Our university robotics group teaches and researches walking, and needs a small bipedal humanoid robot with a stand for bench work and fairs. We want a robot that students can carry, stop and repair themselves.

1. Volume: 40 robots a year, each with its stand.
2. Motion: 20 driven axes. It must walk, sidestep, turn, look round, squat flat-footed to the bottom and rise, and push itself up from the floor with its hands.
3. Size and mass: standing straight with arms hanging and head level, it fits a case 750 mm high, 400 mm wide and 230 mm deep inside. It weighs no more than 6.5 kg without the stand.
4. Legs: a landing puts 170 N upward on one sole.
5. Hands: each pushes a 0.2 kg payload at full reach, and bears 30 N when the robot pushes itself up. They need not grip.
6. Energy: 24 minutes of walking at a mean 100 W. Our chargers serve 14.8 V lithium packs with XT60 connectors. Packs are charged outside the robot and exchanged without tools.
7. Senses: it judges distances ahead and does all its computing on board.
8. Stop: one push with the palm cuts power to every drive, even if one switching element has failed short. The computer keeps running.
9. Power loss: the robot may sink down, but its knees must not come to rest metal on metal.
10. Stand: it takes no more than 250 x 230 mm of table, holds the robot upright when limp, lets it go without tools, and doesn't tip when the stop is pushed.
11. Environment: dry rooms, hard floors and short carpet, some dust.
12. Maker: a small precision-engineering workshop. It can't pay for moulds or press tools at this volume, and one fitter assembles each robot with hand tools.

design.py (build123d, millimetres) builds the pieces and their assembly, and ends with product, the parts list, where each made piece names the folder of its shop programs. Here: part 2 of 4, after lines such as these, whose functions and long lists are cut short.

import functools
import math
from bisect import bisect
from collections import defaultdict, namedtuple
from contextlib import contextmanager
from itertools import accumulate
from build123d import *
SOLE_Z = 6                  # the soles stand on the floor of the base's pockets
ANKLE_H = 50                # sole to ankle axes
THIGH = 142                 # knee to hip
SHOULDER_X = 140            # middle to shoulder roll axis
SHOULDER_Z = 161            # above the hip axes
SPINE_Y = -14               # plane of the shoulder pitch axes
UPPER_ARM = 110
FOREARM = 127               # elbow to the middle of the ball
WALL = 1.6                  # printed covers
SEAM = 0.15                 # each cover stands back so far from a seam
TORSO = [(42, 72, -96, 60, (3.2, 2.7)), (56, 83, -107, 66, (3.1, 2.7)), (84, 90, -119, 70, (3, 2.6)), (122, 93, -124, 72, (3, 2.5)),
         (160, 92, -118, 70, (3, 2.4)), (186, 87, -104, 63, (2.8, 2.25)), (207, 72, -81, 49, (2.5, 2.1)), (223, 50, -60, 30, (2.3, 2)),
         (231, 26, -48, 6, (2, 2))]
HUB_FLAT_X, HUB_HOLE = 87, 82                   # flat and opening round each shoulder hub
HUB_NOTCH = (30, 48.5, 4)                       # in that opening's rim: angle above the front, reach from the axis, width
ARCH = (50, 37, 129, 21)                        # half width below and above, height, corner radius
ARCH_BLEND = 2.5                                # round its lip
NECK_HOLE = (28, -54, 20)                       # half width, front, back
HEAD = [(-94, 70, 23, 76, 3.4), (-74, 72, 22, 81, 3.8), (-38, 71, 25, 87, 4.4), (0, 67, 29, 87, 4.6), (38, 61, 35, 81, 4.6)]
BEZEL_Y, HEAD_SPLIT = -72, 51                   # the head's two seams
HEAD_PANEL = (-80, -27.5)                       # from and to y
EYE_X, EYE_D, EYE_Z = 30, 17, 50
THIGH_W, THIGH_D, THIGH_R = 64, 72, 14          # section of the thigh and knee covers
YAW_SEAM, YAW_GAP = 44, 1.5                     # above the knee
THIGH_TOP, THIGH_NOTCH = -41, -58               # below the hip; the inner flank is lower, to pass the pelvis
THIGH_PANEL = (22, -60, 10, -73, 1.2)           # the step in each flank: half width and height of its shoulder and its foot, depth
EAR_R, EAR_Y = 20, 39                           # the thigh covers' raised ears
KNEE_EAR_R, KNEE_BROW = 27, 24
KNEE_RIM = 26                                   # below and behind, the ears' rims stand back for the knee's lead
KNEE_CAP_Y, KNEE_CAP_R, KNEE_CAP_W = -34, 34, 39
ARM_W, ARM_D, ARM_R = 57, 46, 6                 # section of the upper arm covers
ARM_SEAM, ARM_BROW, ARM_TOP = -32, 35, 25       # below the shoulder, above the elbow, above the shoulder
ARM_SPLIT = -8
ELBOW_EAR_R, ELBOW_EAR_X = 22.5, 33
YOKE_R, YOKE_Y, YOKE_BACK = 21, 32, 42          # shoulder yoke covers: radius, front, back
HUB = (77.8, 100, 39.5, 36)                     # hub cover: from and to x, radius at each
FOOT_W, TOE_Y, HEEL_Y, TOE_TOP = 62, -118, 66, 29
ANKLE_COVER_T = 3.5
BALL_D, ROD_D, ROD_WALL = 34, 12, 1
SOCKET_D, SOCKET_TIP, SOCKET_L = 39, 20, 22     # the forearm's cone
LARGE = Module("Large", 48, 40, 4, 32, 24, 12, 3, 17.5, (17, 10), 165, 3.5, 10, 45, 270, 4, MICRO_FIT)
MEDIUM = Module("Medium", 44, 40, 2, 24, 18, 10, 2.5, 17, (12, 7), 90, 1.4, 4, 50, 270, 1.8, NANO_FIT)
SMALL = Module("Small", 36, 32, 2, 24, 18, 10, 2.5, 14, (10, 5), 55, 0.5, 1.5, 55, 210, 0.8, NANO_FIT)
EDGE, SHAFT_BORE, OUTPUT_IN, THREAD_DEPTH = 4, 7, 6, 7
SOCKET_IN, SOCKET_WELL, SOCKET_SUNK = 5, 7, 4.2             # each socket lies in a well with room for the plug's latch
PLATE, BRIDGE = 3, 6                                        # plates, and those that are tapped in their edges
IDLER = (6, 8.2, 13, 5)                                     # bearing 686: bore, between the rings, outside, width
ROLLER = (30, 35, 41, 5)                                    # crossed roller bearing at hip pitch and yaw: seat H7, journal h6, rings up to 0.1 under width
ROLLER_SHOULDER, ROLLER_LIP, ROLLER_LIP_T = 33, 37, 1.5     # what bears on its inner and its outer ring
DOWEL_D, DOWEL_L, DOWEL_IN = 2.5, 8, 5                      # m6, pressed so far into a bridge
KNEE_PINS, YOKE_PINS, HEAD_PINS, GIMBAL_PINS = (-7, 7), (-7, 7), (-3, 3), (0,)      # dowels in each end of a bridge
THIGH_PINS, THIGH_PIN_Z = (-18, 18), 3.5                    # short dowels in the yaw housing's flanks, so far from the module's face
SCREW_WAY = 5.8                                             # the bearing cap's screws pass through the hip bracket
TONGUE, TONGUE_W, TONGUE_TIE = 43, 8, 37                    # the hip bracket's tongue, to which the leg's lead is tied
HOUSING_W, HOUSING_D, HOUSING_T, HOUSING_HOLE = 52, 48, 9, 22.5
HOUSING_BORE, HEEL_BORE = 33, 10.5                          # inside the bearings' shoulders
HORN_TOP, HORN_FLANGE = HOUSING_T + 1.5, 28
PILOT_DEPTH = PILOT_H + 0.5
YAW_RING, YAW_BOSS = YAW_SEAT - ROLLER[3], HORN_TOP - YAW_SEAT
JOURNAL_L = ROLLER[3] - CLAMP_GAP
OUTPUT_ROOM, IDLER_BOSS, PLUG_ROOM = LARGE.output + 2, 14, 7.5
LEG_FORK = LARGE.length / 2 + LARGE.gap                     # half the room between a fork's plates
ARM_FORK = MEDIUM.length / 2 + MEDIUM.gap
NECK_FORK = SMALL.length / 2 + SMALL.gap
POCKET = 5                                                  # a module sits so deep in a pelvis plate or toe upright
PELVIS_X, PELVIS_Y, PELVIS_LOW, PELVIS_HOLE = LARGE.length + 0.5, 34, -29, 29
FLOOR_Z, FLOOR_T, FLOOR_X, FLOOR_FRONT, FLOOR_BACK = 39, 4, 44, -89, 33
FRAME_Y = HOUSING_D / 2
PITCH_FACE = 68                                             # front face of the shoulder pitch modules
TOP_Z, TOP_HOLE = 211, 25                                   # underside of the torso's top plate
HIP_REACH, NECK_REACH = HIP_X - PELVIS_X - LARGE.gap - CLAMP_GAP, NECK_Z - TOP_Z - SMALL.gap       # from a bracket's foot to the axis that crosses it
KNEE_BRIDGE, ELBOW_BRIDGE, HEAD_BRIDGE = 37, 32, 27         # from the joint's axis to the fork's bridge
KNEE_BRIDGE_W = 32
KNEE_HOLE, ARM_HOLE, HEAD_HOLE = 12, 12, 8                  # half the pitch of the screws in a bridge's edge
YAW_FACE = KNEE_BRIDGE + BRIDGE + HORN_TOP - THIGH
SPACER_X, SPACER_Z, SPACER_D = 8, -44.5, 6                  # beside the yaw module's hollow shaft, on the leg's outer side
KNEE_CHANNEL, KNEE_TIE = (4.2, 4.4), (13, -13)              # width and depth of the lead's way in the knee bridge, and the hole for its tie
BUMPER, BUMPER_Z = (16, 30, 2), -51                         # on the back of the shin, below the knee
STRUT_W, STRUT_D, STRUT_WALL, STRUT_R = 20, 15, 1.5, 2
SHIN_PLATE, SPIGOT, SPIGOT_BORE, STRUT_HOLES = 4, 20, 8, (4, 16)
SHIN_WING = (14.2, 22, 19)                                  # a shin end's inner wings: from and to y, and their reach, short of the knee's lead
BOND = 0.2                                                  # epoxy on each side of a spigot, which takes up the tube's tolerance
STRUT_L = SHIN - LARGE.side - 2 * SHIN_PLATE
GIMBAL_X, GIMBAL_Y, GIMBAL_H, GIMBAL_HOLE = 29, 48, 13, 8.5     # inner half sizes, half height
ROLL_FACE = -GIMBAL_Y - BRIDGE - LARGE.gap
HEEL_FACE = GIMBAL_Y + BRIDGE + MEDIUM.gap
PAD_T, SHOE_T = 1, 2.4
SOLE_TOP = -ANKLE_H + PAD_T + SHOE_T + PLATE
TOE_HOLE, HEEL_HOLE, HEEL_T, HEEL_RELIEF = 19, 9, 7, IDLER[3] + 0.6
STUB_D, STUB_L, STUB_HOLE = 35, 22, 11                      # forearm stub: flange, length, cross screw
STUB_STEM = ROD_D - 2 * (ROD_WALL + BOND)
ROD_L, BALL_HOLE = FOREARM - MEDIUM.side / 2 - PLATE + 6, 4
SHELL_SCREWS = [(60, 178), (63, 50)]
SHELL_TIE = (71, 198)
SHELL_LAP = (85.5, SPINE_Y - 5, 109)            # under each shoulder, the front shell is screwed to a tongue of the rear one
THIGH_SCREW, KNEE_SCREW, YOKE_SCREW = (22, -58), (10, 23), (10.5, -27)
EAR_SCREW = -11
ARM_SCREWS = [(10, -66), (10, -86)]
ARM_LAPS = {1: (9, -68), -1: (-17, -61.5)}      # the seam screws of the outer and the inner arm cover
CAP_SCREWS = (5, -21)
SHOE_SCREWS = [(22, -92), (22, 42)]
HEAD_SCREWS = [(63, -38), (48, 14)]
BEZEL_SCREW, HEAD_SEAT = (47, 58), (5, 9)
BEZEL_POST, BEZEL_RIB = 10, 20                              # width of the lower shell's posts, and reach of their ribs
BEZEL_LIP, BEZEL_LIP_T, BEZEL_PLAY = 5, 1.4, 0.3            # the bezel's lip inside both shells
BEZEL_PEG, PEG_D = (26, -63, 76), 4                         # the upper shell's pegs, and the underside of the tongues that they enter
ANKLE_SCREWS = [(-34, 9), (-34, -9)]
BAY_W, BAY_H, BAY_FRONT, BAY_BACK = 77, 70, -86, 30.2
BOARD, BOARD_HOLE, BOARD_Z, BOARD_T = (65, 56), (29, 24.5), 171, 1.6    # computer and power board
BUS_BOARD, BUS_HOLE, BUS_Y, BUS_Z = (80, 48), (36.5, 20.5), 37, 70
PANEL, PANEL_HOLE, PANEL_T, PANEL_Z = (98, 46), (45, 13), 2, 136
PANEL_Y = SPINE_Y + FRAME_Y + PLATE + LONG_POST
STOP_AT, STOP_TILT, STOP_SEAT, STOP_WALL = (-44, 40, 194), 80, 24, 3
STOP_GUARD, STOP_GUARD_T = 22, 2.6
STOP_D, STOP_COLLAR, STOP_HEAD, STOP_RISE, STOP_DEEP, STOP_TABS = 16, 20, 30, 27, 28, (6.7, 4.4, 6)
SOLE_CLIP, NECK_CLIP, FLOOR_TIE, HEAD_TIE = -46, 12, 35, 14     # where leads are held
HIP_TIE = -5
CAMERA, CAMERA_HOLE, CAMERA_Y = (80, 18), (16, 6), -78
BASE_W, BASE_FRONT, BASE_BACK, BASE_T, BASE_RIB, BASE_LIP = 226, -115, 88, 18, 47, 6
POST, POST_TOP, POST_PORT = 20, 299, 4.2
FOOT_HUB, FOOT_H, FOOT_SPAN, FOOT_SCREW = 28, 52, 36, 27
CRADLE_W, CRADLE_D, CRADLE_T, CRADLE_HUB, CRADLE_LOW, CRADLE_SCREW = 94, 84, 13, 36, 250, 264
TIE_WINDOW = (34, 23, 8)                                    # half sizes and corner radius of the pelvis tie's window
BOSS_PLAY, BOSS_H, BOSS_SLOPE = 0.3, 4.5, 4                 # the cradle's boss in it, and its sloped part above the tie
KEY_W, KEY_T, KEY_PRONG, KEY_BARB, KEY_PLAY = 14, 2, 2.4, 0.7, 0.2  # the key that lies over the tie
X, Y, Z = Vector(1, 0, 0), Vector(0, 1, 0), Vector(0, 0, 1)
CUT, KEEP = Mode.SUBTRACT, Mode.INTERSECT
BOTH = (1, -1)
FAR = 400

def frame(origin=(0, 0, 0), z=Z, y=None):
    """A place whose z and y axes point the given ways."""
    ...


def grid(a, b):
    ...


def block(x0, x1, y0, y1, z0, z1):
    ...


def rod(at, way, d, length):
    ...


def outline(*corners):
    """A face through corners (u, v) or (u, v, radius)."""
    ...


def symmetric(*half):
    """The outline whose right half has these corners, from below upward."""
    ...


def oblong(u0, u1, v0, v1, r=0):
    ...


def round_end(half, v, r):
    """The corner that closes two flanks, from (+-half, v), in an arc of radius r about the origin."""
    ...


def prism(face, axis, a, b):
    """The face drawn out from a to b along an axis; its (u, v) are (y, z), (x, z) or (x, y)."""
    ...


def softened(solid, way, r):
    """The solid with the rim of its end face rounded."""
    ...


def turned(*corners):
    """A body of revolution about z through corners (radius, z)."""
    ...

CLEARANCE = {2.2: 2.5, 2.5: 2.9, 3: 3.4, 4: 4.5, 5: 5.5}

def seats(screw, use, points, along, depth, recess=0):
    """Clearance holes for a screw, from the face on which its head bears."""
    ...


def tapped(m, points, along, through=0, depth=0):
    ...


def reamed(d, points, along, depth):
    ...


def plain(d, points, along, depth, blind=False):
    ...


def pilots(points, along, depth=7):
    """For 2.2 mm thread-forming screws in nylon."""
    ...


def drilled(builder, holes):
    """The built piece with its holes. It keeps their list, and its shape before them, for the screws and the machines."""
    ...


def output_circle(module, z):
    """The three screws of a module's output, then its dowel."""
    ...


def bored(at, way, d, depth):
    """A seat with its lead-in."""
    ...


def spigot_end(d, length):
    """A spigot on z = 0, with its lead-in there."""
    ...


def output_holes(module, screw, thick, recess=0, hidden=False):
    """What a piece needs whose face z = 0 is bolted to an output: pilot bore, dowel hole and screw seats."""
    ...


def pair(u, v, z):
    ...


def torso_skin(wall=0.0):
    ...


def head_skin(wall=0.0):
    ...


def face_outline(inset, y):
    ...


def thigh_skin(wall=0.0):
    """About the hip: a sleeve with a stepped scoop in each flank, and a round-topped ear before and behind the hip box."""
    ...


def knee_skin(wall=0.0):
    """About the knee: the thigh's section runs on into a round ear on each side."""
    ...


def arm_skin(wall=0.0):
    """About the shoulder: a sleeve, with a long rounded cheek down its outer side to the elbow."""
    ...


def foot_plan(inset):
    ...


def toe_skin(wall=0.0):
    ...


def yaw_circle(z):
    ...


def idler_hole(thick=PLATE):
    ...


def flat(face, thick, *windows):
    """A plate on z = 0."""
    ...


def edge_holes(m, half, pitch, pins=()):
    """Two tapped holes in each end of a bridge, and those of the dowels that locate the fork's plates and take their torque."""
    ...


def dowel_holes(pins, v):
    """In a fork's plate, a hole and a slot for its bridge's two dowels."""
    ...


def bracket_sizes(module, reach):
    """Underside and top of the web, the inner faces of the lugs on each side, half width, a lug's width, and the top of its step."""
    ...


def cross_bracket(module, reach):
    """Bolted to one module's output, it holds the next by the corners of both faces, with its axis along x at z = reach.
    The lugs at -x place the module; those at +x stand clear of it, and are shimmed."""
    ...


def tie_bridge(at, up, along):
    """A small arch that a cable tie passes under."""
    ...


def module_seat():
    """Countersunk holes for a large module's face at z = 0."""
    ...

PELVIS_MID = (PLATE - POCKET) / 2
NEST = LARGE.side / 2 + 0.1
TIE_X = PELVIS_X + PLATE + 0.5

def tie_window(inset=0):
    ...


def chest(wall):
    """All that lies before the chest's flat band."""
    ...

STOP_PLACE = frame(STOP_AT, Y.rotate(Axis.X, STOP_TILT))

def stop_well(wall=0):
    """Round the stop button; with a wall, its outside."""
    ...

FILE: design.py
def torso_shell(s):
    """The front (s = -1) or rear half: screwed through deep wells to its frame plate, and to the other half above and below the shoulders."""
    face, (tie_x, tie_z), (lap_x, lap_y, lap_z) = SPINE_Y + s * (FRAME_Y + PLATE), SHELL_TIE, SHELL_LAP
    wells = [(i * x, face, z) for x, z in SHELL_SCREWS for i in BOTH]
    dish = lambda i, wall: Plane(origin=(i * (HUB_FLAT_X - wall), SPINE_Y, SHOULDER_Z), x_dir=Z, z_dir=i * X) * turned((0, 0), (45, 0), (80, 12), (0, 12))
    inside = [rod(w, s * Y, 9.4, 100) for w in wells] + [dish(i, WALL) for i in BOTH] + [block(-FAR, FAR, -FAR, FAR, TORSO[-2][0] + 1, FAR)]
    inside += [prism(oblong(*sorted((i * (tie_x - 4), i * 100)), tie_z - 4, tie_z + 4, 3.9), "y", SPINE_Y - s, SPINE_Y + s * 60) for i in BOTH]
    inside += [block(i * lap_x, i * FAR, SPINE_Y - s, SPINE_Y + s * 10, lap_z - 4, lap_z + 4) for i in BOTH]
    arch = lambda grow: symmetric((ARCH[0] + grow, FLOOR_Z - 5), [v + grow for v in ARCH[1:]])
    window = lambda grow: oblong(-40 - grow, 40 + grow, PANEL_Z - 20 - grow, PANEL_Z + 20 + grow, 5 + grow)
    if s < 0:
        inside += [chest(WALL), prism(arch(WALL), "y", -FAR, BAY_FRONT - 1)]
    else:
        inside.append(prism(window(WALL), "y", PANEL_Y + PANEL_T + 0.4, FAR))
        inside.append(STOP_PLACE * stop_well(STOP_WALL))
    with BuildPart() as p:
        add(torso_skin())
        add(block(-FAR, FAR, SPINE_Y, s * FAR, 0, FAR), mode=KEEP)
        if s > 0:
            guard = outline((-10, -5), (50, -5), (50, STOP_GUARD), (8, STOP_GUARD, 8))       # low at the sides, for the fingers that release the button
            add(STOP_PLACE * (stop_well(STOP_GUARD_T) & prism(guard, "x", -50, 50)))
        add(torso_skin(WALL).cut(*inside), mode=CUT)
        add([dish(i, 0) for i in BOTH], mode=CUT)
        add([rod((i * (HUB[0] - 2), SPINE_Y, SHOULDER_Z), i * X, HUB_HOLE, 40) for i in BOTH], mode=CUT)
        add(prism(oblong(-NECK_HOLE[0], *NECK_HOLE, 24), "z", TOP_Z, FAR), mode=CUT)
        if s < 0:
            angle, reach, wide = HUB_NOTCH
            add([prism(Pos(SPINE_Y, SHOULDER_Z) * Rot(Z=-angle) * oblong(-reach, 0, -wide / 2, wide / 2, wide / 2), "x", i * (HUB[0] - 2), i * FAR) for i in BOTH], mode=CUT)
            add(chest(0), mode=CUT)
            add(prism(arch(0), "y", -FAR, -60), mode=CUT)
            rim = arch(0).outer_wire()
            fillet([e for e in p.edges().filter_by(GeomType.BSPLINE) if (c := e @ 0.5).Y < BAY_FRONT - 15 and rim.distance_to((c.X, c.Z)) < 0.01], ARCH_BLEND)
        else:
            add(prism(window(0), "y", 30, FAR), mode=CUT)
            add([block(i * (lap_x - 4.5), i * lap_x, lap_y - 3, SPINE_Y + 8, lap_z - 3, lap_z + 3) for i in BOTH])
            add([STOP_PLACE * stop_well(), STOP_PLACE * rod((0, 0, 1), -Z, STOP_D + 0.3, STOP_WALL + 2)], mode=CUT)
    holes = seats("Pan screw M3x6", "frame", [Vector(w) + s * 3 * Y for w in wells], -s * Y, 3, recess=100)
    if s < 0:
        holes += [h for i in BOTH for h in seats("Tapping screw 2.2x6.5", "seam", [(i * (lap_x + WALL), lap_y, lap_z)], -i * X, WALL, recess=6)]
        return drilled(p, holes + pilots([(i * tie_x, SPINE_Y, tie_z) for i in BOTH], -Y))
    holes += [h for i in BOTH for h in pilots([(i * lap_x, lap_y, lap_z)], -i * X)]
    return drilled(p, holes + seats("Tapping screw 2.2x9.5", "seam", [(i * tie_x, SPINE_Y + 3, tie_z) for i in BOTH], -Y, 3, recess=100))


def make_front_shell():
    return torso_shell(-1)


def make_rear_shell():
    return torso_shell(1)


# ---------------------------------------------------------------- leg
def make_hip_bracket():
    """Its shoulder clamps the hip bearing's inner ring on the module's output."""
    (solids, lugs), (under, web, inner, *_) = cross_bracket(LARGE, HIP_REACH), bracket_sizes(LARGE, HIP_REACH)
    root, w = inner[1] + PLATE, TONGUE_W / 2
    side = [(root - 1, w + 8), (root, w + 8), (root, w, 7.5), (TONGUE, w, 2)]
    with BuildPart() as p:
        add(solids)
        add(prism(outline(*side, *[(c[0], -c[1], *c[2:]) for c in reversed(side)]), "z", under, web))
        add(rod((0, 0, 0), Z, ROLLER[2], JOURNAL_L).cut(spigot_end(ROLLER[0], JOURNAL_L)), mode=CUT)
    ways = plain(SCREW_WAY, [(*c, under) for c in grid(LARGE.corner, LARGE.corner)], Z, p.part.bounding_box().max.Z - under)
    return drilled(p, output_holes(LARGE, "Cap screw M3x12", web, recess=web - 7) + lugs + ways)


def hip_cover(s):
    """Upper (s = 1) or lower half of the band round the hip roll module; y points away from the pelvis."""
    a, t, (across, along) = LARGE.side / 2, 2.4, LARGE.flank
    profile = outline((-a - 3, s * a), (a - EDGE + 0.3, s * a), (a + 0.3, s * (a - EDGE)), (a + 0.3, s * SEAM), (a + 3, s * SEAM),
                      (a + 3, s * (a - 5), 5), (a - 4, s * (a + t), 5), (-a - 3, s * (a + t), 2))
    with BuildPart() as p:
        add(prism(profile, "x", -LEG_FORK + 1.5, LEG_FORK - 1.5))
        if s < 0:
            add([block(i * (LARGE.length / 2 - SOCKET_IN - 4), i * FAR, -14.5, 14.5, -FAR, -a + 1) for i in BOTH], mode=CUT)
            add(tie_bridge((0, HIP_TIE, -a - t), -Z, X))
    return drilled(p, seats("Button screw M3x6", "module", [(i * along, across, s * (a + t)) for i in BOTH], -s * Z, t, recess=2))


def make_upper_hip_cover():
    return hip_cover(1)


def make_lower_hip_cover():
    return hip_cover(-1)


def thigh_plate(hand, r, neck, holes, *windows):
    """Arched below, clear of the shin in the squat. It has a hole for the spacer of either leg; hand: the side of the left one's."""
    wide, low, seat = HOUSING_W / 2 + 0.5, YAW_FACE - HOUSING_T, YAW_FACE - HOUSING_T / 2
    shape = symmetric((12, low + 5, 3), (16, low, 2), (wide, low, 2), (wide, THIGH_TOP - 23), (wide - THIGH_PANEL[4], THIGH_TOP - 11, 6), (16, THIGH_TOP + 1, 8), *neck, (r, r, r))
    p = flat(shape, PLATE, oblong(-17, 17, low + 11, SPACER_Z - 5, 5), *windows)
    return drilled(p, holes + seats("Button screw M3x8", "housing", pair(HOUSING_HOLE, seat, PLATE), -Z, PLATE) + dowel_holes(THIGH_PINS, YAW_FACE - THIGH_PIN_Z)
                   + [h for side in BOTH for h in seats("Button screw M3x8", sided("spacer", side), [(side * hand * SPACER_X, SPACER_Z, PLATE)], -Z, PLATE)]
                   + tapped(2.5, pair(*THIGH_SCREW, PLATE), -Z, PLATE))


def make_thigh_drive_plate():
    return thigh_plate(1, 16.5, [(13, -24, 10), (13, -14, 4), (16.5, -6, 8)], output_holes(LARGE, "Button screw M3x8", PLATE), oblong(-7, 7, SPACER_Z + 6, -19, 5))


def make_thigh_idler_plate():
    return thigh_plate(-1, 8, [(8, -18, 10)], idler_hole() + tapped(2.5, [(0, EAR_SCREW, PLATE)], -Z, PLATE), oblong(-4, 4, SPACER_Z - 10, SPACER_Z + 14, 3))


def make_thigh_spacer():
    with BuildPart() as p:
        Cylinder(SPACER_D / 2, 2 * LEG_FORK)
    return drilled(p, [h for s in BOTH for h in tapped(3, [(0, 0, s * LEG_FORK)], -s * Z)])


def thigh_cover(s, side=1):
    """The front (s = -1) or rear half, of the left (side = 1) or right thigh."""
    face, (x, z) = s * (LEG_FORK + PLATE), THIGH_SCREW
    screws = [(x, z), (-x, z)] + [(0, EAR_SCREW)] * (s > 0)
    ribs = [block(i * 14.5, i * (EAR_R + 1), face + 0.2 * s, s * FAR, z - 22, THIGH_TOP + 16) for i in BOTH if s < 0]
    with BuildPart() as p:
        add(thigh_skin())
        add(block(-FAR, FAR, s * SEAM, s * FAR, -FAR, FAR), mode=KEEP)
        add(thigh_skin(WALL).cut(*[rod((u, face, v), s * Y, 8, 20) for u, v in screws], *ribs), mode=CUT)
        add(prism(symmetric((14, THIGH_NOTCH, 20), (THIGH_D / 2 + 2, THIGH_TOP + 0.5)), "x", -side * (EAR_R + 2), -side * FAR), mode=CUT)
        if s > 0:
            # room for the shin in the squat, the knee's lead and the hip's plug
            add(prism(symmetric((20, -FAR), (20, YAW_SEAM + 11 - THIGH, 5), (11, YAW_SEAM + 20 - THIGH, 4)), "y", 20, FAR), mode=CUT)
            add([prism(outline((i * 10.5, 30), (i * 10.5, -20, 6), (i * 21, -34), (i * 21, 30)), "y", 20, FAR) for i in BOTH], mode=CUT)
            add(block(-FAR, FAR, 20, FAR, 0, FAR).cut(rod((0, 0, 0), Y, 21, FAR)), mode=CUT)
    return drilled(p, seats("Button screw M2.5x6", "plate", [(u, face + 3 * s, v) for u, v in screws], -s * Y, 3, recess=20))


def make_front_thigh_cover():
    return thigh_cover(-1)


def make_rear_thigh_cover():
    return thigh_cover(1)


def make_right_front_thigh_cover():
    return thigh_cover(-1, side=-1)


def make_right_rear_thigh_cover():
    return thigh_cover(1, side=-1)


KNEE_PLAN = oblong(-LEG_FORK, LEG_FORK, -KNEE_BRIDGE_W / 2, KNEE_BRIDGE_W / 2, 1)
KNEE_WAY = oblong(-KNEE_CHANNEL[0] / 2, KNEE_CHANNEL[0] / 2, -KNEE_BRIDGE_W / 2 - 4, 0, 2)


def make_knee_bridge():
    """The knee's lead comes down its bore and leaves by a channel to the front, away from the shin."""
    with BuildPart() as p:
        extrude(KNEE_PLAN, amount=BRIDGE)
        add(rod((0, 0, -YAW_BOSS), Z, ROLLER_SHOULDER, YAW_BOSS) & prism(KNEE_PLAN, "z", -YAW_BOSS, 0))
        add(prism(KNEE_WAY, "z", BRIDGE - KNEE_CHANNEL[1], BRIDGE), mode=CUT)
    pilot, dowel, thick = (0, 0, -YAW_BOSS), output_circle(MEDIUM, -YAW_BOSS)[-1], BRIDGE + YAW_BOSS
    return drilled(p, seats("Cap screw M3x10", "horn", yaw_circle(BRIDGE - 4), -Z, thick - 4, recess=4) + reamed(MEDIUM.pilot, [pilot], Z, thick)
                   + reamed(DOWEL_D, [dowel], Z, thick) + plain(3, pair(*KNEE_TIE, 0), Z, BRIDGE) + edge_holes(3, LEG_FORK, KNEE_HOLE, KNEE_PINS))


def knee_ear(r, holes):
    top = KNEE_BRIDGE + BRIDGE + 0.7
    p = flat(symmetric(round_end(17.5, KNEE_BROW, r), (17.5, KNEE_BROW), (17.5, top, 2)), PLATE, oblong(-5.5, 5.5, r + 1, KNEE_BRIDGE - 3, 4))
    return drilled(p, holes + seats("Button screw M3x8", "bridge", pair(KNEE_HOLE, KNEE_BRIDGE + BRIDGE / 2, PLATE), -Z, PLATE)
                   + dowel_holes(KNEE_PINS, KNEE_BRIDGE + BRIDGE / 2) + tapped(2.5, pair(*KNEE_SCREW, PLATE), -Z, PLATE))


def make_knee_drive_ear():
    return knee_ear(17, output_holes(LARGE, "Button screw M3x8", PLATE))


def make_knee_idler_ear():
    return knee_ear(8, idler_hole())


def knee_cover(s):
    """The half on the robot's left (s = 1) or right; both knees take the same two."""
    face, (y, z), tie = s * (LEG_FORK + PLATE), KNEE_SCREW, (-THIGH_D / 2 + 3.6, 35)
    with BuildPart() as p:
        add(knee_skin())
        add(block(0, s * FAR, -FAR, FAR, -FAR, FAR), mode=KEEP)
        add(knee_skin(WALL).cut(*[rod((face, i * y, z), s * X, 8, 20) for i in BOTH], rod((-9, *tie), X, 8, 60)), mode=CUT)
        add(prism(oblong(-22, 22, -FAR, KNEE_BROW, 4), "y", -FAR, FAR), mode=CUT)
        add(block(-22, 22, 0, FAR, 0, FAR), mode=CUT)         # open behind, for the shin
        add(prism(outline((-FAR, -FAR), (FAR, -FAR), (FAR, KNEE_BRIDGE), (0, KNEE_BRIDGE), (0, -12), (-FAR, -12)), "x", -KNEE_RIM, KNEE_RIM), mode=CUT)
    holes = seats("Button screw M2.5x6", "ear", [(face + 3.5 * s, i * y, z) for i in BOTH], -s * X, 3.5, recess=5)
    return drilled(p, holes + (seats("Tapping screw 2.2x9.5", "seam", [(3, *tie)], -X, 3, recess=40) if s > 0 else pilots([(0, *tie)], -X)))


def make_left_knee_cover():
    return knee_cover(1)


def make_right_knee_cover():
    return knee_cover(-1)


def make_knee_cap():
    a, (across, along) = LARGE.side / 2, LARGE.flank
    profile = lambda wall: outline((KNEE_CAP_Y + wall, wall - a, 4 - wall), (16 - wall, wall - a), (16 - wall, KNEE_CAP_R - wall, 14 - wall), (KNEE_CAP_Y + wall, KNEE_CAP_R - wall, 27 - wall))
    half = KNEE_CAP_W / 2
    with BuildPart() as p:
        add(softened(softened(prism(profile(0), "x", -half, half), X, 2.5), -X, 2.5))
        add(prism(profile(WALL), "x", WALL - half, half - WALL).cut(*[rod((i * along, -across, a), Z, 9, 20) for i in BOTH]), mode=CUT)
        add(prism(outline((-a - 0.2, -FAR), (FAR, -FAR), (FAR, a), (EDGE - a - 0.4, a), (-a - 0.2, a - EDGE + 0.2)), "x", -FAR, FAR), mode=CUT)
        add(block(-2 * SEAM, 2 * SEAM, -FAR, FAR, 10, FAR).cut(prism(profile(0.4), "x", -half, half)), mode=CUT)     # the line over its crown
    return drilled(p, seats("Button screw M3x6", "module", pair(along, -across, a + 2), -Z, 2, recess=15))


def make_shin_end():
    """Bolted to a module's flank, with a hollow spigot that is bonded and screwed in the strut; -y is the leg's inner side, where the plugs stand."""
    (across, along), (notch, wide, tip), half, fit = LARGE.flank, SHIN_WING, LARGE.length / 2, STRUT_WALL + BOND
    with BuildPart() as p:
        add(prism(symmetric((notch, -10.5, 3.1), (notch, -tip, 1), (wide, -tip, 1), (wide, half, 2)), "z", 0, SHIN_PLATE))
        with BuildSketch(Plane.XY.offset(SHIN_PLATE)):
            RectangleRounded(STRUT_D - 2 * fit, STRUT_W - 2 * fit, 1.5)
        extrude(amount=SPIGOT)
    return drilled(p, seats("Button screw M3x10", "module", [(*c, SHIN_PLATE) for c in grid(across, along)], -Z, SHIN_PLATE)
                   + tapped(3, [(0, fit - STRUT_W / 2, SHIN_PLATE + z) for z in STRUT_HOLES], Y, STRUT_W / 2 - fit - SPIGOT_BORE / 2 + 0.5)
                   + plain(SPIGOT_BORE, [(0, 0, SHIN_PLATE + SPIGOT)], -Z, SHIN_PLATE + SPIGOT))


def make_shin_strut():
    with BuildPart() as p:
        with BuildSketch():
            RectangleRounded(STRUT_D, STRUT_W, STRUT_R)
            RectangleRounded(STRUT_D - 2 * STRUT_WALL, STRUT_W - 2 * STRUT_WALL, STRUT_R - STRUT_WALL, mode=CUT)
        extrude(amount=STRUT_L)
    *screws, clip = [(0, -STRUT_W / 2, z) for h in reversed(STRUT_HOLES) for z in (h, STRUT_L - h)]       # the top screw also holds the knee lead's clip
    return drilled(p, seats("Button screw M3x8", "ends", screws, Y, STRUT_WALL) + plain(CLEARANCE[3], [clip], Y, STRUT_WALL))


def make_knee_bumper():
    wide, long, thick = BUMPER
    return drilled(flat(oblong(-wide / 2, wide / 2, -long / 2, long / 2, 3), thick), [])


GIMBAL_HUB = GIMBAL_X - LEG_FORK + PLATE
GIMBAL_SEAT, GIMBAL_SKIN = GIMBAL_Y + BRIDGE / 2, 1.2


def gimbal_outline(*end):
    """A side plate's contour, with those corners below its middle at each end."""
    lower = [(15, -GIMBAL_H - 6.5, 4), (22, -GIMBAL_H, 4), *end]
    return symmetric(*lower, *[(u, -v, r) for u, v, r in reversed(lower) if v])


def gimbal_pockets(boss, half):
    return [oblong(*sorted((s * (boss / 2 + 3), s * (GIMBAL_Y - 2))), -half, half, 3.5) for s in BOTH]


def gimbal_side(boss, pilot, pockets, holes):
    """A contoured side plate, with a boss toward the ankle pitch module at z = 0."""
    end, floor = GIMBAL_Y + BRIDGE + 0.2, GIMBAL_HUB - PLATE
    with BuildPart() as p:
        add(prism(gimbal_outline((end, -GIMBAL_H, 3), (end, -4, 3), (end - 1, 0, 4)), "z", floor, GIMBAL_HUB))
        add(rod((0, 0, 0), Z, boss, GIMBAL_HUB))
        add([prism(pocket, "z", 0, GIMBAL_HUB - GIMBAL_SKIN) for pocket in pockets], mode=CUT)
        if pilot:
            add(bored((0, 0, 0), Z, pilot, PILOT_DEPTH), mode=CUT)
    dowels = reamed(DOWEL_D, [c for v in GIMBAL_PINS for c in pair(GIMBAL_SEAT, v, GIMBAL_HUB)], -Z, PLATE)
    return drilled(p, holes + seats("Button screw M3x8", "ends", [(*c, GIMBAL_HUB) for c in grid(GIMBAL_SEAT, GIMBAL_HOLE)], -Z, PLATE) + [h._replace(sink=0) for h in dowels])


DRIVE_POCKETS, IDLER_POCKETS = gimbal_pockets(LARGE.output, 9.5), gimbal_pockets(IDLER_BOSS, 5.5)


def make_gimbal_drive_plate():
    spare = tapped(2.5, pair(13, -GIMBAL_H - 2.5, GIMBAL_HUB), -Z, PLATE)
    return gimbal_side(LARGE.output, LARGE.pilot, DRIVE_POCKETS, output_holes(LARGE, "Countersunk screw M3x12", GIMBAL_HUB, hidden=True) + spare)


def make_gimbal_idler_plate():
    return gimbal_side(IDLER_BOSS, 0, IDLER_POCKETS, idler_hole(GIMBAL_HUB) + tapped(2.5, [(*c, GIMBAL_HUB) for c in ANKLE_SCREWS], -Z, PLATE))


def make_ankle_cover():
    """The black plate on the gimbal's inner side, over the idler's screw; it leaves the corner screws free."""
    end, notch, t = GIMBAL_Y + BRIDGE - 1, GIMBAL_SEAT - 4, ANKLE_COVER_T
    with BuildPart() as p:
        add(prism(gimbal_outline((notch, -GIMBAL_H, 1.5), (notch, -4.5, 3), (end, -4.5, 2)), "z", 0, t))
        room = prism(oblong(2 - notch, notch - 2, 2 - GIMBAL_H, GIMBAL_H - 2, 2), "z", 0, t - 1.2)
        add(room.cut(*[rod((*c, 0), Z, 8, t) for c in ANKLE_SCREWS]), mode=CUT)
    return drilled(p, seats("Countersunk screw M2.5x6", "plate", [(*c, t) for c in ANKLE_SCREWS], -Z, t))


def make_gimbal_front():
    h = GIMBAL_H - 0.5
    p = flat(symmetric((7, -17, 6), (14, -h, 4), (GIMBAL_X, -h, 1), (GIMBAL_X, h, 1), (14, h, 4), (7, 17, 6)), BRIDGE)
    return drilled(p, output_holes(LARGE, "Countersunk screw M3x12", BRIDGE) + edge_holes(3, GIMBAL_X, GIMBAL_HOLE, GIMBAL_PINS))


def make_gimbal_rear():
    h = GIMBAL_H - 0.5
    p = flat(symmetric((10, -8, 4), (16, -h, 4), (GIMBAL_X, -h, 1), (GIMBAL_X, h, 1), (16, h, 4), (10, 8, 4)), BRIDGE)
    return drilled(p, idler_hole(BRIDGE) + edge_holes(3, GIMBAL_X, GIMBAL_HOLE, GIMBAL_PINS))


TOE_NEST = oblong(-NEST, NEST, -NEST, NEST + 6, 3.5)
HEEL_WINDOW = oblong(-4.5, 4.5, SOLE_TOP + 8, -12, 4.5)


def make_toe_upright():
    """Holds the ankle roll module over the sole. It is open above for the shin, and arched below for the lead."""
    wide, top = 27.5, LARGE.corner + 4.5
    with BuildPart() as p:
        add(prism(symmetric((13, SOLE_TOP + 13, 5), (13, SOLE_TOP), (wide, SOLE_TOP, 1), (wide, top, 2)), "z", -POCKET, PLATE))
        add(prism(TOE_NEST, "z", -POCKET, 0), mode=CUT)
        add([rod((0, 0, 0), Z, OUTPUT_ROOM, PLATE), block(-12, 12, 0, FAR, 0, PLATE)], mode=CUT)
    return drilled(p, module_seat() + tapped(3, pair(TOE_HOLE, SOLE_TOP, PELVIS_MID), Y))

def make_heel_upright():
    """With a closed seat for a 686, which keeps the floor's dirt out."""
    with BuildPart() as p:
        add(prism(symmetric((16, SOLE_TOP), (16, SOLE_TOP + 4, 2), (10.5, SOLE_TOP + 16, 8), (10.5, 10.5, 10.5)), "z", 0, HEEL_T))
        add([bored((0, 0, 0), Z, IDLER[2], IDLER[3]), rod((0, 0, 0), Z, HEEL_BORE, HEEL_RELIEF)], mode=CUT)
        add(prism(HEEL_WINDOW, "z", 0, HEEL_T), mode=CUT)
    return drilled(p, tapped(3, pair(HEEL_HOLE, SOLE_TOP, HEEL_T / 2), Y))


def make_sole_plate():
    p = flat(foot_plan(WALL + 0.3), PLATE, *[oblong(-17.5, 17.5, y, y + 22, 4) for y in (-36, -8, 20)], oblong(-17.5, 17.5, -110, -66, 6))
    return drilled(p, seats("Countersunk screw M3x8", "toe", pair(TOE_HOLE, ROLL_FACE + PELVIS_MID, 0), Z, PLATE)
                   + seats("Countersunk screw M3x8", "heel", pair(HEEL_HOLE, HEEL_FACE + HEEL_T / 2, 0), Z, PLATE)
                   + tapped(2.5, [q for c in SHOE_SCREWS for q in pair(*c, 0)], Z, PLATE) + tapped(3, [(0, SOLE_CLIP, 0)], Z, PLATE))


INSTEP = oblong(-19, 19, -50, 32, 10)       # the shoe and its pad are open here


def make_toe_cap():
    """The hood over the ankle roll module, which runs back under the sole plate as a shoe."""
    with BuildPart() as p:
        add(toe_skin())
        add([toe_skin(WALL), prism(INSTEP, "z", -FAR, 0)], mode=CUT)
        add(prism(outline((-67, 40), (-74, 21, 20), (-95, 1, 30), (-95, -26, 7), (-70, -30, 30),
                           (-42, SOLE_TOP + 1, 20), (HEEL_Y - 14, SOLE_TOP + 1), (HEEL_Y - 12, SOLE_TOP - PLATE), (FAR, SOLE_TOP - PLATE), (FAR, 40)), "x", -FAR, FAR), mode=CUT)
    return drilled(p, seats("Countersunk screw M2.5x5", "sole", [q for c in SHOE_SCREWS for q in pair(*c, PAD_T - ANKLE_H)], Z, SHOE_T))


def make_sole_pad():
    return drilled(flat(foot_plan(0.5), PAD_T, INSTEP, *[Pos(*q) * Face(Wire.make_circle(3.5)) for c in SHOE_SCREWS for q in pair(*c, 0)]), [])


# ---------------------------------------------------------------- arm
YOKE_ROOT = PITCH_FACE + HORN_TOP - SHOULDER_X      # the yoke's base, from the roll axis
YOKE_H = 17


def make_yoke_base():
    p = flat(symmetric((5, -YOKE_H - 4, 2), (9, 1 - YOKE_H, 3), (ARM_FORK, 1 - YOKE_H, 1), (ARM_FORK, YOKE_H - 1, 1), (9, YOKE_H - 1, 3), (5, YOKE_H + 4, 2)), BRIDGE)
    hub = [h for s in BOTH for h in tapped(2.5, [(0, s * (YOKE_H + 4), BRIDGE / 2)], -s * Y)]
    return drilled(p, output_holes(MEDIUM, "Countersunk screw M2.5x20", BRIDGE) + edge_holes(2.5, ARM_FORK, ARM_HOLE, YOKE_PINS) + hub)


def yoke_outline(r, half, root):
    """A yoke's arm or cover about the roll axis, with its root toward -y."""
    if r > half - 4:
        return symmetric((half, root), (half, -20), round_end(half, -20, r)) if r < half else symmetric((half, root), (r, r, r))
    return symmetric((half, root), (half, -24, 5), (r, -13, 5), (r, r, r))


def yoke_arm(r, holes, *windows):
    p = flat(yoke_outline(r, YOKE_H, YOKE_ROOT - 0.5), PLATE, *windows)
    return drilled(p, holes + seats("Button screw M2.5x8", "base", pair(ARM_HOLE, YOKE_ROOT + BRIDGE / 2, PLATE), -Z, PLATE)
                   + dowel_holes(YOKE_PINS, YOKE_ROOT + BRIDGE / 2) + tapped(2.5, pair(*YOKE_SCREW, PLATE), -Z, PLATE))


def make_yoke_drive_arm():
    return yoke_arm(14, output_holes(MEDIUM, "Button screw M2.5x8", PLATE), oblong(-9, 9, YOKE_ROOT + 9, YOKE_SCREW[1] - 6, 5))


LEAD_X, BUSH_D = 92, 7     # where the arm's lead leaves the hub backward


def make_yoke_idler_arm():
    return yoke_arm(7, idler_hole(), Pos(0, LEAD_X - SHOULDER_X) * Face(Wire.make_circle(BUSH_D / 2)), oblong(-11, 11, LEAD_X - SHOULDER_X + 7.5, YOKE_SCREW[1] - 5, 4))


def ring_groove(r):
    """The circle that marks a joint's axis on its cover."""
    return turned((r - 1, -0.5), (r, -0.5), (r, 1), (r - 1, 1))


def hub_form(wall=0.0):
    """About the pitch axis z, which is measured from the robot's middle."""
    x0, x1, r0, r1 = HUB
    return turned((0, x0 - wall), (r0 - wall, x0 - wall), (r0 - wall, HUB_FLAT_X + 1, 10), (r1 - wall, x1 - wall, 4 - wall), (0, x1 - wall))


def yoke_cover(rim, face, start, roof):
    """z = 0 is the inner face of the yoke's arm. It starts so far from the robot's middle, and saddles the hub cover."""
    top, root, seat = face - ARM_FORK, start - SHOULDER_X, PLATE + 5.2
    outer = prism(yoke_outline(YOKE_R, YOKE_R, root), "z", rim, top)
    with BuildPart() as p:
        add(outer.fillet(3.5, [e for e in outer.faces().sort_by(Axis.Z)[-1].edges() if e.center().Y > root + 0.1]))
        room = softened(prism(yoke_outline(YOKE_R - WALL, YOKE_R - WALL, LEAD_X - SHOULDER_X), "z", 0, top - roof), Z, 2)
        add(room.cut(*[rod(c, Z, 8, top) for c in pair(*YOKE_SCREW, PLATE)]), mode=CUT)
        add(frame((0, -SHOULDER_X, -ARM_FORK), Y) * hub_form(-0.3), mode=CUT)
        add(Pos(0, 0, top) * ring_groove(9), mode=CUT)
    return drilled(p, seats("Button screw M2.5x8", "arm", pair(*YOKE_SCREW, seat), -Z, seat - PLATE, recess=top - seat + 0.2))


def make_front_yoke_cover():
    return yoke_cover(0, YOKE_Y, HUB[1] + 0.4, 2.4)


def make_rear_yoke_cover():
    """The arm's lead and its plug swing inside it."""
    return yoke_cover(1.5, YOKE_BACK, LEAD_X - WALL, 1.8)


def hub_cover(hand):
    """One of two halves. The arm's lead leaves behind, in their seam, into the rear yoke cover."""
    x0, x1 = HUB[:2]
    screw, seat = PITCH_FACE + HORN_TOP + BRIDGE / 2, YOKE_H + 4
    with BuildPart() as p:
        add(hub_form())
        add(hub_form(WALL).cut(block(-4.5, 4.5, seat, FAR, x0 - 5, screw + 4.5)), mode=CUT)
        add(block(-FAR, FAR, SEAM, FAR, 0, FAR), mode=KEEP)
        add([block(s * (ARM_FORK - 0.3), s * (ARM_FORK + PLATE + 0.3), 0, YOKE_H + 0.3, x1 - 5, FAR) for s in BOTH], mode=CUT)
        add(block(-ARM_FORK, ARM_FORK, 0, 6, x1 - 5, FAR), mode=CUT)
        add(prism(oblong(-4, 4, LEAD_X, FAR, 3), "x", 0, hand * FAR), mode=CUT)
    return drilled(p, seats("Button screw M2.5x8", "base", [(0, seat + 3, screw)], -Y, 3, recess=20))


def make_right_hand_hub_cover():
    return hub_cover(1)


def make_left_hand_hub_cover():
    return hub_cover(-1)


def arm_plate(r, holes, screws, *windows):
    """About the elbow, with the shoulder at y = UPPER_ARM."""
    (across, along), top = MEDIUM.flank, UPPER_ARM + 16
    shape = symmetric((r, -r, r), (r, 12, 6), (15.4, 21, 6), (15.4, UPPER_ARM - 30, 10), (11.5, UPPER_ARM - 20, 10), (11.5, top, 4))
    p = flat(shape, PLATE, oblong(-9, 9, 50, UPPER_ARM - 27, 5), oblong(-5.5, 5.5, 16, ELBOW_BRIDGE - 2, 4), *windows)
    return drilled(p, holes + seats("Button screw M2.5x8", "module", [(u, UPPER_ARM + v, PLATE) for u, v in grid(along, across)], -Z, PLATE)
                   + seats("Button screw M2.5x8", "bridge", pair(ARM_HOLE, ELBOW_BRIDGE + BRIDGE / 2, PLATE), -Z, PLATE)
                   + tapped(2.5, [(u, UPPER_ARM + v, PLATE) for u, v in screws], -Z, PLATE))


def make_arm_drive_plate():
    return arm_plate(14, output_holes(MEDIUM, "Button screw M2.5x8", PLATE), [(s * u, v) for u, v in ARM_SCREWS for s in BOTH], oblong(-7, 7, UPPER_ARM - 7.5, UPPER_ARM + 7.5, 4))


def make_arm_idler_plate():
    return arm_plate(7, idler_hole(), [(s * ARM_SCREWS[0][0], ARM_SCREWS[0][1]) for s in BOTH] + [(0, v) for v in CAP_SCREWS])


def make_elbow_bridge():
    """Notched behind for the elbow's lead."""
    p = flat(symmetric((ARM_FORK, -20, 1), (ARM_FORK, 17, 1), (12, 17, 2), (12, -14, 5)), BRIDGE)
    return drilled(p, edge_holes(2.5, ARM_FORK, ARM_HOLE))


ACROSS = Rot(Z=90)      # a limb's x becomes a piece's y, so that the piece suits both sides


def arm_cover(s):
    """Outer (s = 1) or inner half; y points away from the torso. Each is screwed to two tongues of the other."""
    face, grip = s * (ARM_FORK + PLATE), 5.5 if s > 0 else ARM_W / 2 - ARM_FORK - PLATE
    screws = [(i * u, face, z) for u, z in ARM_SCREWS[:2 if s > 0 else 1] for i in BOTH]
    lap, root, (y, z), (tongue_y, tongue_z) = ARM_D / 2 - 3.4, ARM_SPLIT + 9 * s, ARM_LAPS[s], ARM_LAPS[-s]
    pads = [block(i * lap, i * FAR, *span) for i in BOTH for span in ((y - 5, y + 10, z - 4, z + 4), (root, ARM_SPLIT - s, tongue_z - 3, tongue_z + 3))]
    with BuildPart() as p:
        add(ACROSS * arm_skin())
        add(block(-FAR, FAR, ARM_SPLIT + s * SEAM, s * FAR, -FAR, FAR), mode=KEEP)
        add((ACROSS * arm_skin(WALL)).cut(*[rod(c, s * Y, 8, 20) for c in screws], *pads), mode=CUT)
        add(prism(oblong(-ARM_FORK, ARM_FORK, -FAR, ARM_BROW - UPPER_ARM, 2), "x", -FAR, FAR), mode=CUT)
        add([block(i * (lap - 4), i * lap, root, tongue_y - 3 * s, tongue_z - 3, tongue_z + 3) for i in BOTH])
        if s > 0:
            add([prism(oblong(y - 2.6, y + 8, z - 2.6, z + 2.6, 2.5), "x", i * (lap + 1.6), i * FAR) for i in BOTH], mode=CUT)
            add(Plane(origin=(0, ELBOW_EAR_X, -UPPER_ARM), z_dir=Y) * ring_groove(9), mode=CUT)
    holes = seats("Button screw M2.5x8" if s > 0 else "Button screw M2.5x6", "plate", [Vector(c) + s * grip * Y for c in screws], -s * Y, grip, recess=5)
    for i in BOTH:
        holes += seats("Tapping screw 2.2x6.5", "seam", [(i * (lap + 1.6), y, z)], -i * X, 1.6, recess=2 * (s < 0)) + pilots([(i * lap, tongue_y, tongue_z)], -i * X)
    return drilled(p, holes)


def make_outer_arm_cover():
    return arm_cover(1)


def make_inner_arm_cover():
    return arm_cover(-1)


def make_shoulder_cap():
    """Over the shoulder roll module; y points away from the torso."""
    w, half, face = ARM_W / 2, MEDIUM.length / 2 + 0.5, ARM_FORK + PLATE
    outer = prism(symmetric((w, ARM_SEAM + SEAM), (w, ARM_TOP, 11)), "x", -half, half)
    with BuildPart() as p:
        add(outer.fillet(1.2, [e for f in outer.faces().filter_by(Axis.X) for e in f.edges() if e.center().Z > ARM_SEAM + 1]))
        add(prism(symmetric((w - WALL, -FAR), (w - WALL, ARM_TOP - WALL, 12)), "x", -FAR, FAR).cut(block(-3.8, 3.8, -FAR, -face, ARM_SEAM + 5, 12)), mode=CUT)
        add(Pos(0, w + 51.9, ARM_TOP + 51.9) * Solid.make_sphere(79.4), mode=CUT)       # the scallop on the outer corner
    return drilled(p, seats("Button screw M2.5x6", "plate", [(0, -w, z) for z in CAP_SCREWS], Y, w - face))


def make_forearm_stub():
    r, c = STUB_STEM / 2, 0.5
    with BuildPart() as p:
        add(turned((0, 0), (STUB_D / 2, 0), (STUB_D / 2, PLATE), (r, PLATE), (r, STUB_L - c), (r - c, STUB_L), (0, STUB_L)))
    return drilled(p, seats("Countersunk screw M2.5x8", "module", [(*q, PLATE) for q in grid(*MEDIUM.flank)], -Z, PLATE) + tapped(2.5, [(0, r, STUB_HOLE)], -Y, 2 * r))


def make_forearm_rod():
    with BuildPart() as p:
        with BuildSketch():
            Circle(ROD_D / 2)
            Circle(ROD_D / 2 - ROD_WALL, mode=CUT)
        extrude(amount=ROD_L)
    return drilled(p, plain(CLEARANCE[2.5], [(0, ROD_D / 2, z - PLATE) for z in (STUB_HOLE, FOREARM - MEDIUM.side / 2 - BALL_HOLE)], -Y, ROD_D))


def make_forearm_socket():
    bore, nest = ROD_D / 2 + 0.1, STUB_D / 2 + 0.2
    with BuildPart() as p:
        add(turned((nest, 0.2), (SOCKET_D / 2, 0.2), (SOCKET_D / 2, 6.5, 4), (SOCKET_TIP / 2, SOCKET_L, 2), (bore, SOCKET_L), (bore, PLATE), (nest, PLATE)))
        add(turned((bore + 2, PLATE), (nest - 1, PLATE), (nest - 1, 7), (bore + 2, SOCKET_L - 3)).cut(block(-4.5, 4.5, -FAR, FAR, 0, FAR)), mode=CUT)
        core = turned((0, 0), (SOCKET_D / 2 - 0.5, 0), (SOCKET_D / 2 - 0.5, 6.3, 4), (SOCKET_TIP / 2 - 0.4, SOCKET_L - 0.5, 2), (0, SOCKET_L - 0.5))
        add(block(-FAR, FAR, -2 * SEAM, 2 * SEAM, 0, FAR).cut(core), mode=CUT)      # the line down each side
    return drilled(p, seats("Button screw M2.5x16", "stub", [(0, 12, STUB_HOLE)], -Y, 8, recess=10))


def make_hand_ball():
    with BuildPart() as p:
        Sphere(BALL_D / 2)
        add(Solid.make_sphere(BALL_D / 2 - 2.5).cut(block(-FAR, FAR, -FAR, FAR, -FAR, 1), rod((0, 0, 8), -Z, ROD_D + 4, BALL_D)), mode=CUT)
        add(rod((0, 0, 0), Z, ROD_D - 4, 9), mode=CUT)
        add(rod((0, 0, ROD_L + PLATE + MEDIUM.side / 2 - FOREARM), -Z, ROD_D + 0.2, BALL_D), mode=CUT)
    return drilled(p, seats("Tapping screw 2.2x19", "rod", [(0, 8, -BALL_HOLE)], -Y, 4, recess=12) + pilots([(0, 0, -BALL_HOLE)], -Y, 12))


# ---------------------------------------------------------------- neck and head
def make_neck_bracket():
    (solids, lugs), web = cross_bracket(SMALL, NECK_REACH), bracket_sizes(SMALL, NECK_REACH)[1]
    with BuildPart() as p:
        add(solids)
    return drilled(p, output_holes(SMALL, "Cap screw M2.5x20", web, recess=web - 15) + lugs)


def head_ear(r, holes):
    top = HEAD_BRIDGE + BRIDGE
    p = flat(symmetric(round_end(13.5, HEAD_BRIDGE, r), (13.5, HEAD_BRIDGE), (13.5, top + 0.6, 1)), PLATE)
    return drilled(p, holes + seats("Button screw M2.5x8", "bridge", pair(HEAD_HOLE, top - BRIDGE / 2, PLATE), -Z, PLATE) + dowel_holes(HEAD_PINS, top - BRIDGE / 2))


def make_head_drive_ear():
    return head_ear(12.8, output_holes(SMALL, "Button screw M2.5x8", PLATE))


def make_head_idler_ear():
    return head_ear(7, idler_hole())


def make_head_bridge():
    p = flat(oblong(-NECK_FORK, NECK_FORK, -13.5, 13.5, 1), BRIDGE)
    return drilled(p, edge_holes(2.5, NECK_FORK, HEAD_HOLE, HEAD_PINS) + tapped(2.5, [(*c, BRIDGE) for c in grid(*HEAD_SEAT)], -Z, BRIDGE))


HEAD_LEAD = (8, 23)     # where the camera's lead leaves the head's underside
HEAD_WAY = (10, 46)     # width and top of its slot, which runs out backward so that no edge bends the lead when the head looks up


@functools.cache
def side_panels():
    """A shallow panel in each side of the head, which runs on into the bezel."""
    return prism(oblong(*HEAD_PANEL, HEAD_SPLIT - 6.5, HEAD_SPLIT + 8.5, 1.5), "x", -FAR, FAR).cut(head_skin(0.5))


def head_shell(s):
    """Upper (s = 1) or lower shell behind the bezel. The front screws go in from above, the rear ones from below."""
    seat, (lug_x, lug_z) = HEAD_BRIDGE + BRIDGE, BEZEL_SCREW
    posts = [[(i * x, y, HEAD_SPLIT) for i in BOTH] for x, y in HEAD_SCREWS]
    inside = [rod(Vector(c) - s * Z, s * Z, 8, 60) for row in posts for c in row]
    inside += [block(i * (HEAD[2][1] - 2.4), i * FAR, -56, -26, HEAD_SPLIT - 8, HEAD_SPLIT + 10) for i in BOTH]
    if s < 0:
        inside += [block(-25, 25, -16, 16, 0, seat + 3)]
    with BuildPart() as p:
        add(head_skin())
        add(block(-FAR, FAR, BEZEL_Y + SEAM * (s > 0), FAR, HEAD_SPLIT, s * FAR), mode=KEEP)
        add(head_skin(WALL).cut(*inside), mode=CUT)
        add(side_panels(), mode=CUT)
        for i in BOTH:      # the recess and the slot in each side
            add(prism(oblong(-54, -28, HEAD_SPLIT - 6, HEAD_SPLIT + 8, 1), "x", i * (HEAD[2][1] - 0.8), i * FAR), mode=CUT)
            add(prism(oblong(-64, -60.5, HEAD_SPLIT - 4, HEAD_SPLIT + 6, 1.5), "x", i * 60, i * FAR), mode=CUT)
        if s > 0:
            add([rod(c, Z, PEG_D, 20) & head_skin(0.5) for c in pair(*BEZEL_PEG)])
        else:
            w, low, top = BEZEL_POST / 2, HEAD[1][2], lug_z + 4
            post = prism(outline((BEZEL_Y, low), (BEZEL_Y + 3 + BEZEL_RIB, low), (BEZEL_Y + 5, top), (BEZEL_Y, top)), "x", -w, w).cut(block(WALL - w, w - WALL, BEZEL_Y + 3, FAR, 0, FAR))
            add([(Pos(i * lug_x, 0) * post) & head_skin(0.5) for i in BOTH])
            add(tie_bridge((HEAD_TIE, -4, seat + 3), Z, Y))
            (lead_x, lead_y), (way, roof) = HEAD_LEAD, HEAD_WAY
            slot = prism(Pos(lead_x, 0) * symmetric((way / 2, 0), (way / 2, roof, way / 2)), "y", lead_y, FAR)
            add([block(-23, 23, -14, 14, 0, seat), rod((*HEAD_LEAD, 0), Z, way, roof), slot], mode=CUT)
            add([block(i * (NECK_FORK - 0.5), i * 23, -14, 14, 0, seat + 1) for i in BOTH], mode=CUT)
    holes = seats("Tapping screw 2.2x9.5", "seam", [Vector(c) + 3 * s * Z for c in posts[s < 0]], -s * Z, 3, recess=60) + pilots(posts[s > 0], s * Z)
    if s < 0:
        holes += seats("Button screw M2.5x8", "bridge", [(*c, seat + 3) for c in grid(*HEAD_SEAT)], -Z, 3)
        holes += seats("Tapping screw 2.2x9.5", "bezel", [(i * lug_x, BEZEL_Y + 3, lug_z) for i in BOTH], -Y, 3)
    else:
        holes += plain(2.5, [(x, y - 30, HEAD[2][3] + 2) for x, y in grid(5, 5)], -Z, 8)       # four vents in the crown
    return drilled(p, holes)


def make_upper_head_shell():
    return head_shell(1)


def make_lower_head_shell():
    return head_shell(-1)


FACE_Y, FACE_T = HEAD[0][0], 2


def make_head_bezel():
    """Its lip passes a blow from the side into both shells; screws below and the upper shell's pegs above take a pull."""
    lugs = [(i * BEZEL_SCREW[0], BEZEL_Y, BEZEL_SCREW[1]) for i in BOTH]
    posts = [(x, CAMERA_Y, EYE_Z + z) for x, z in grid(*CAMERA_HOLE)]
    bulkhead, root, fit, notch = FACE_Y + FACE_T + WALL, BEZEL_Y - 2, WALL + BEZEL_PLAY, BEZEL_POST / 2 + BEZEL_PLAY
    tongues = [prism(oblong(x - 5.5, x + 5.5, root, y + 5.5, 2), "z", z, z + 2.4) for x, y, z in pair(*BEZEL_PEG)]
    with BuildPart() as p:
        add(head_skin())
        add(block(-FAR, FAR, -FAR, BEZEL_Y, 0, FAR), mode=KEEP)
        add(head_skin(WALL) & block(-FAR, FAR, bulkhead, root, 0, FAR), mode=CUT)
        add(head_skin(fit) & block(-FAR, FAR, BEZEL_Y - 1, BEZEL_Y + BEZEL_LIP, 0, FAR))
        add(head_skin(fit + BEZEL_LIP_T) & block(-FAR, FAR, root - 1, 0, 0, FAR), mode=CUT)
        add([block(x - notch, x + notch, y, FAR, 0, z) for x, y, z in lugs], mode=CUT)
        add(tongues)
        add([rod(c, Z, PEG_D + 2 * BEZEL_PLAY, 5) for c in pair(*BEZEL_PEG)], mode=CUT)
        add(Solid.extrude(face_outline(1.2, FACE_Y - 1), Y * (FACE_T + 1)), mode=CUT)
        add(side_panels(), mode=CUT)
        add([rod(c, -Y, 6, c[1] - bulkhead) for c in lugs + posts])
        add([rod((i * EYE_X, FACE_Y, EYE_Z), Y, 14.6, 10) for i in BOTH], mode=CUT)
    return drilled(p, pilots(lugs + posts, -Y))


def make_face_plate():
    """Smoked acrylic, lying flat; z is the head's -y."""
    shape = Rot(X=-90) * face_outline(1.4, 0)
    return drilled(flat(shape, FACE_T, *[Pos(i * EYE_X, EYE_Z) * Face(Wire.make_circle(EYE_D / 2)) for i in BOTH]), [])


# ---------------------------------------------------------------- stand
FOOT_SCREWS = [(FOOT_SCREW, 0), (-FOOT_SCREW, 0), (0, FOOT_SCREW), (0, -FOOT_SCREW)]
FOOT_WELLS = [oblong(*sorted((s * BASE_RIB, s * (BASE_W / 2 + 12))), BASE_FRONT + BASE_LIP, BASE_BACK + 12, 8) for s in BOTH]


def make_stand_base():
    with BuildPart() as p:
        add(prism(oblong(-BASE_W / 2, BASE_W / 2, BASE_FRONT, BASE_BACK, 4), "z", 0, BASE_T))
        add([prism(well, "z", SOLE_Z, BASE_T) for well in FOOT_WELLS], mode=CUT)
    return drilled(p, seats("Countersunk screw M5x30", "post", [(0, 0, 0)], Z, BASE_T) + tapped(4, [(*c, BASE_T) for c in FOOT_SCREWS], -Z, depth=10))


def post_section():
    """The outline of a 20 x 20 profile with four 6 mm slots."""
    side = [(-9, -10), (-3.1, -10), (-3.1, -8.2), (-5.5, -8.2), (-5.5, -6.7), (-2.8, -4), (2.8, -4), (5.5, -6.7), (5.5, -8.2), (3.1, -8.2), (3.1, -10), (9, -10)]
    return [q for turn in (lambda u, v: (u, v), lambda u, v: (-v, u), lambda u, v: (-u, -v), lambda u, v: (v, -u)) for q in (turn(*c) for c in side)]


def make_stand_post():
    length = POST_TOP - BASE_T
    p = flat(outline(*post_section()), length, Face(Wire.make_circle(POST_PORT / 2)))
    ends = tapped(5, [(0, 0, 0)], Z, 15) + tapped(5, [(0, 0, length)], -Z, 15)
    return drilled(p, ends + tapped(4, [(0, -4, CRADLE_SCREW - BASE_T)], Y, 8))


def make_post_foot():
    hub, fit = FOOT_HUB / 2, POST / 2 + 0.15
    windows = [outline((s * (hub + 2), 6, 1), (s * (FOOT_SPAN - 5), 6, 1), (s * (hub + 2), FOOT_H - 13, 1)) for s in BOTH]
    gusset = symmetric((FOOT_SPAN, 0), (FOOT_SPAN, 4), (hub, FOOT_H)).cut(*windows).face()
    with BuildPart() as p:
        add(block(-hub, hub, -hub, hub, 0, FOOT_H))
        for axis in "xy":
            add(prism(oblong(-FOOT_SPAN, FOOT_SPAN, 0, 4), axis, -hub + 2, hub - 2))
            add([prism(gusset, axis, s * (hub - 5), s * (hub - 2)) for s in BOTH])
        add(block(-fit, fit, -fit, fit, 0, FOOT_H), mode=CUT)
    return drilled(p, seats("Button screw M4x12", "base", [(*c, 4) for c in FOOT_SCREWS], -Z, 4))


def make_cradle():
    """Its sloped boss leads the pelvis's tie plate into the recess, and the key is pushed through the boss over the tie."""
    top, hub, fit = round(HIP_Z + PELVIS_LOW, 2), CRADLE_HUB / 2, POST / 2 + 0.15
    under, seat, slot = top - CRADLE_T, top - PLATE, KEY_W / 2 + KEY_PLAY
    with BuildPart() as p:
        add(prism(oblong(-CRADLE_W / 2, CRADLE_W / 2, -CRADLE_D / 2, CRADLE_D / 2, 3), "z", under, top))
        add(block(-hub + 3, hub - 3, -hub + 3, hub - 3, CRADLE_LOW, under))
        add(rod((0, 0, CRADLE_SCREW), -Y, 10, hub - 1))
        for axis, span in (("y", CRADLE_W / 2 - 3), ("x", CRADLE_D / 2 - 3)):
            for t in BOTH:
                rib = outline((t * (hub - 4), CRADLE_LOW), (t * (hub + 1), CRADLE_LOW), (t * span, under), (t * (hub - 4), under))
                window = outline((t * (hub + 2), CRADLE_LOW + 13, 1), (t * (span - 6.5), under - 3, 1), (t * (hub + 2), under - 3, 1))
                add([prism(rib.cut(window).face(), axis, s * (hub - 7), s * hub) for s in BOTH])
        add(block(-fit, fit, -fit, fit, 0, POST_TOP), mode=CUT)
        add(prism(oblong(-TIE_X - 0.8, TIE_X + 0.8, -PELVIS_Y - 0.8, PELVIS_Y + 0.8, 2), "z", seat, top), mode=CUT)
        add(prism(tie_window(BOSS_PLAY), "z", seat, top))
        add(Solid.make_loft([Pos(0, 0, top + z) * tie_window(BOSS_PLAY + inset).outer_wire() for z, inset in ((0, 0), (BOSS_H, BOSS_SLOPE))]))
        add([prism(oblong(*sorted((s * (slot + 6), s * 27)), -16, 16, 3), "z", seat, FAR) for s in BOTH], mode=CUT)
        add(block(-slot, slot, -FAR, FAR, top, top + KEY_T + KEY_PLAY), mode=CUT)
    return drilled(p, [h._replace(head=h.sink + 0.4) for h in seats("Countersunk screw M5x20", "post", [(0, 0, seat)], -Z, seat - POST_TOP, recess=PLATE + BOSS_H)]
                   + seats("Button screw M4x20", "side", [(0, 1 - hub, CRADLE_SCREW)], Y, hub - 1 - fit))


def make_cradle_key():
    """Pushed in from behind until the barbs of its two prongs spring out before the boss; drawn by its ring"""
    w, tip, root = KEY_W / 2, 2 - PELVIS_Y, TIE_WINDOW[1]
    barb, ring = BOSS_PLAY - root, CRADLE_D / 2 + 10
    shape = symmetric((w - KEY_PRONG, root - 2, w - KEY_PRONG - 0.1), (w - KEY_PRONG, tip, 0.5), (w - 1, tip, 0.5), (w + KEY_BARB, barb - KEY_BARB), (w, barb), (w, root), (w + 2, root, 1),
                      (w + 2, ring - 14, 6), (12, ring - 8, 6), (12, ring + 12, 11.9))
    return drilled(flat(shape, KEY_T, Pos(0, ring) * Face(Wire.make_circle(9))), [])


# ---------------------------------------------------------------- circuit boards, bare
def bare_board(size, hole, screw, leads=()):
    p = flat(oblong(-size[0] / 2, size[0] / 2, -size[1] / 2, size[1] / 2, 3), BOARD_T)
    return drilled(p, [h._replace(d=2.7) for h in seats(screw, "posts", [(*c, BOARD_T) for c in grid(*hole)], -Z, BOARD_T)] + plain(2.9, leads, Z, BOARD_T))


PACK_PADS, RAIL_PADS, PAD_PITCH = (-3.6, -23.5), (16, -23.5), 7.2      # where the heavy leads are soldered in


def make_power_board():
    return bare_board(BOARD, BOARD_HOLE, "Button screw M2.5x5", [(x + s * PAD_PITCH / 2, y, 0) for x, y in (PACK_PADS, RAIL_PADS) for s in BOTH])


def make_bus_board():
    return bare_board(BUS_BOARD, BUS_HOLE, "Tapping screw 2.2x6.5")


# ---------------------------------------------------------------- bought pieces
def module_sockets(module):
    """Mouth, way out and row of each bus socket."""
    a, back = module.side / 2, -module.length
    flank = {f"flank {n}": (Vector(s * module.plug.x, SOCKET_SUNK - a, back + SOCKET_IN), -Y, X) for s, n in zip(BOTH, "+-")}
    return flank | {f"back {n}": (Vector(s * (a - SOCKET_IN), 0, back + SOCKET_SUNK), -Z, Y) for s, n in zip(BOTH, "+-")}
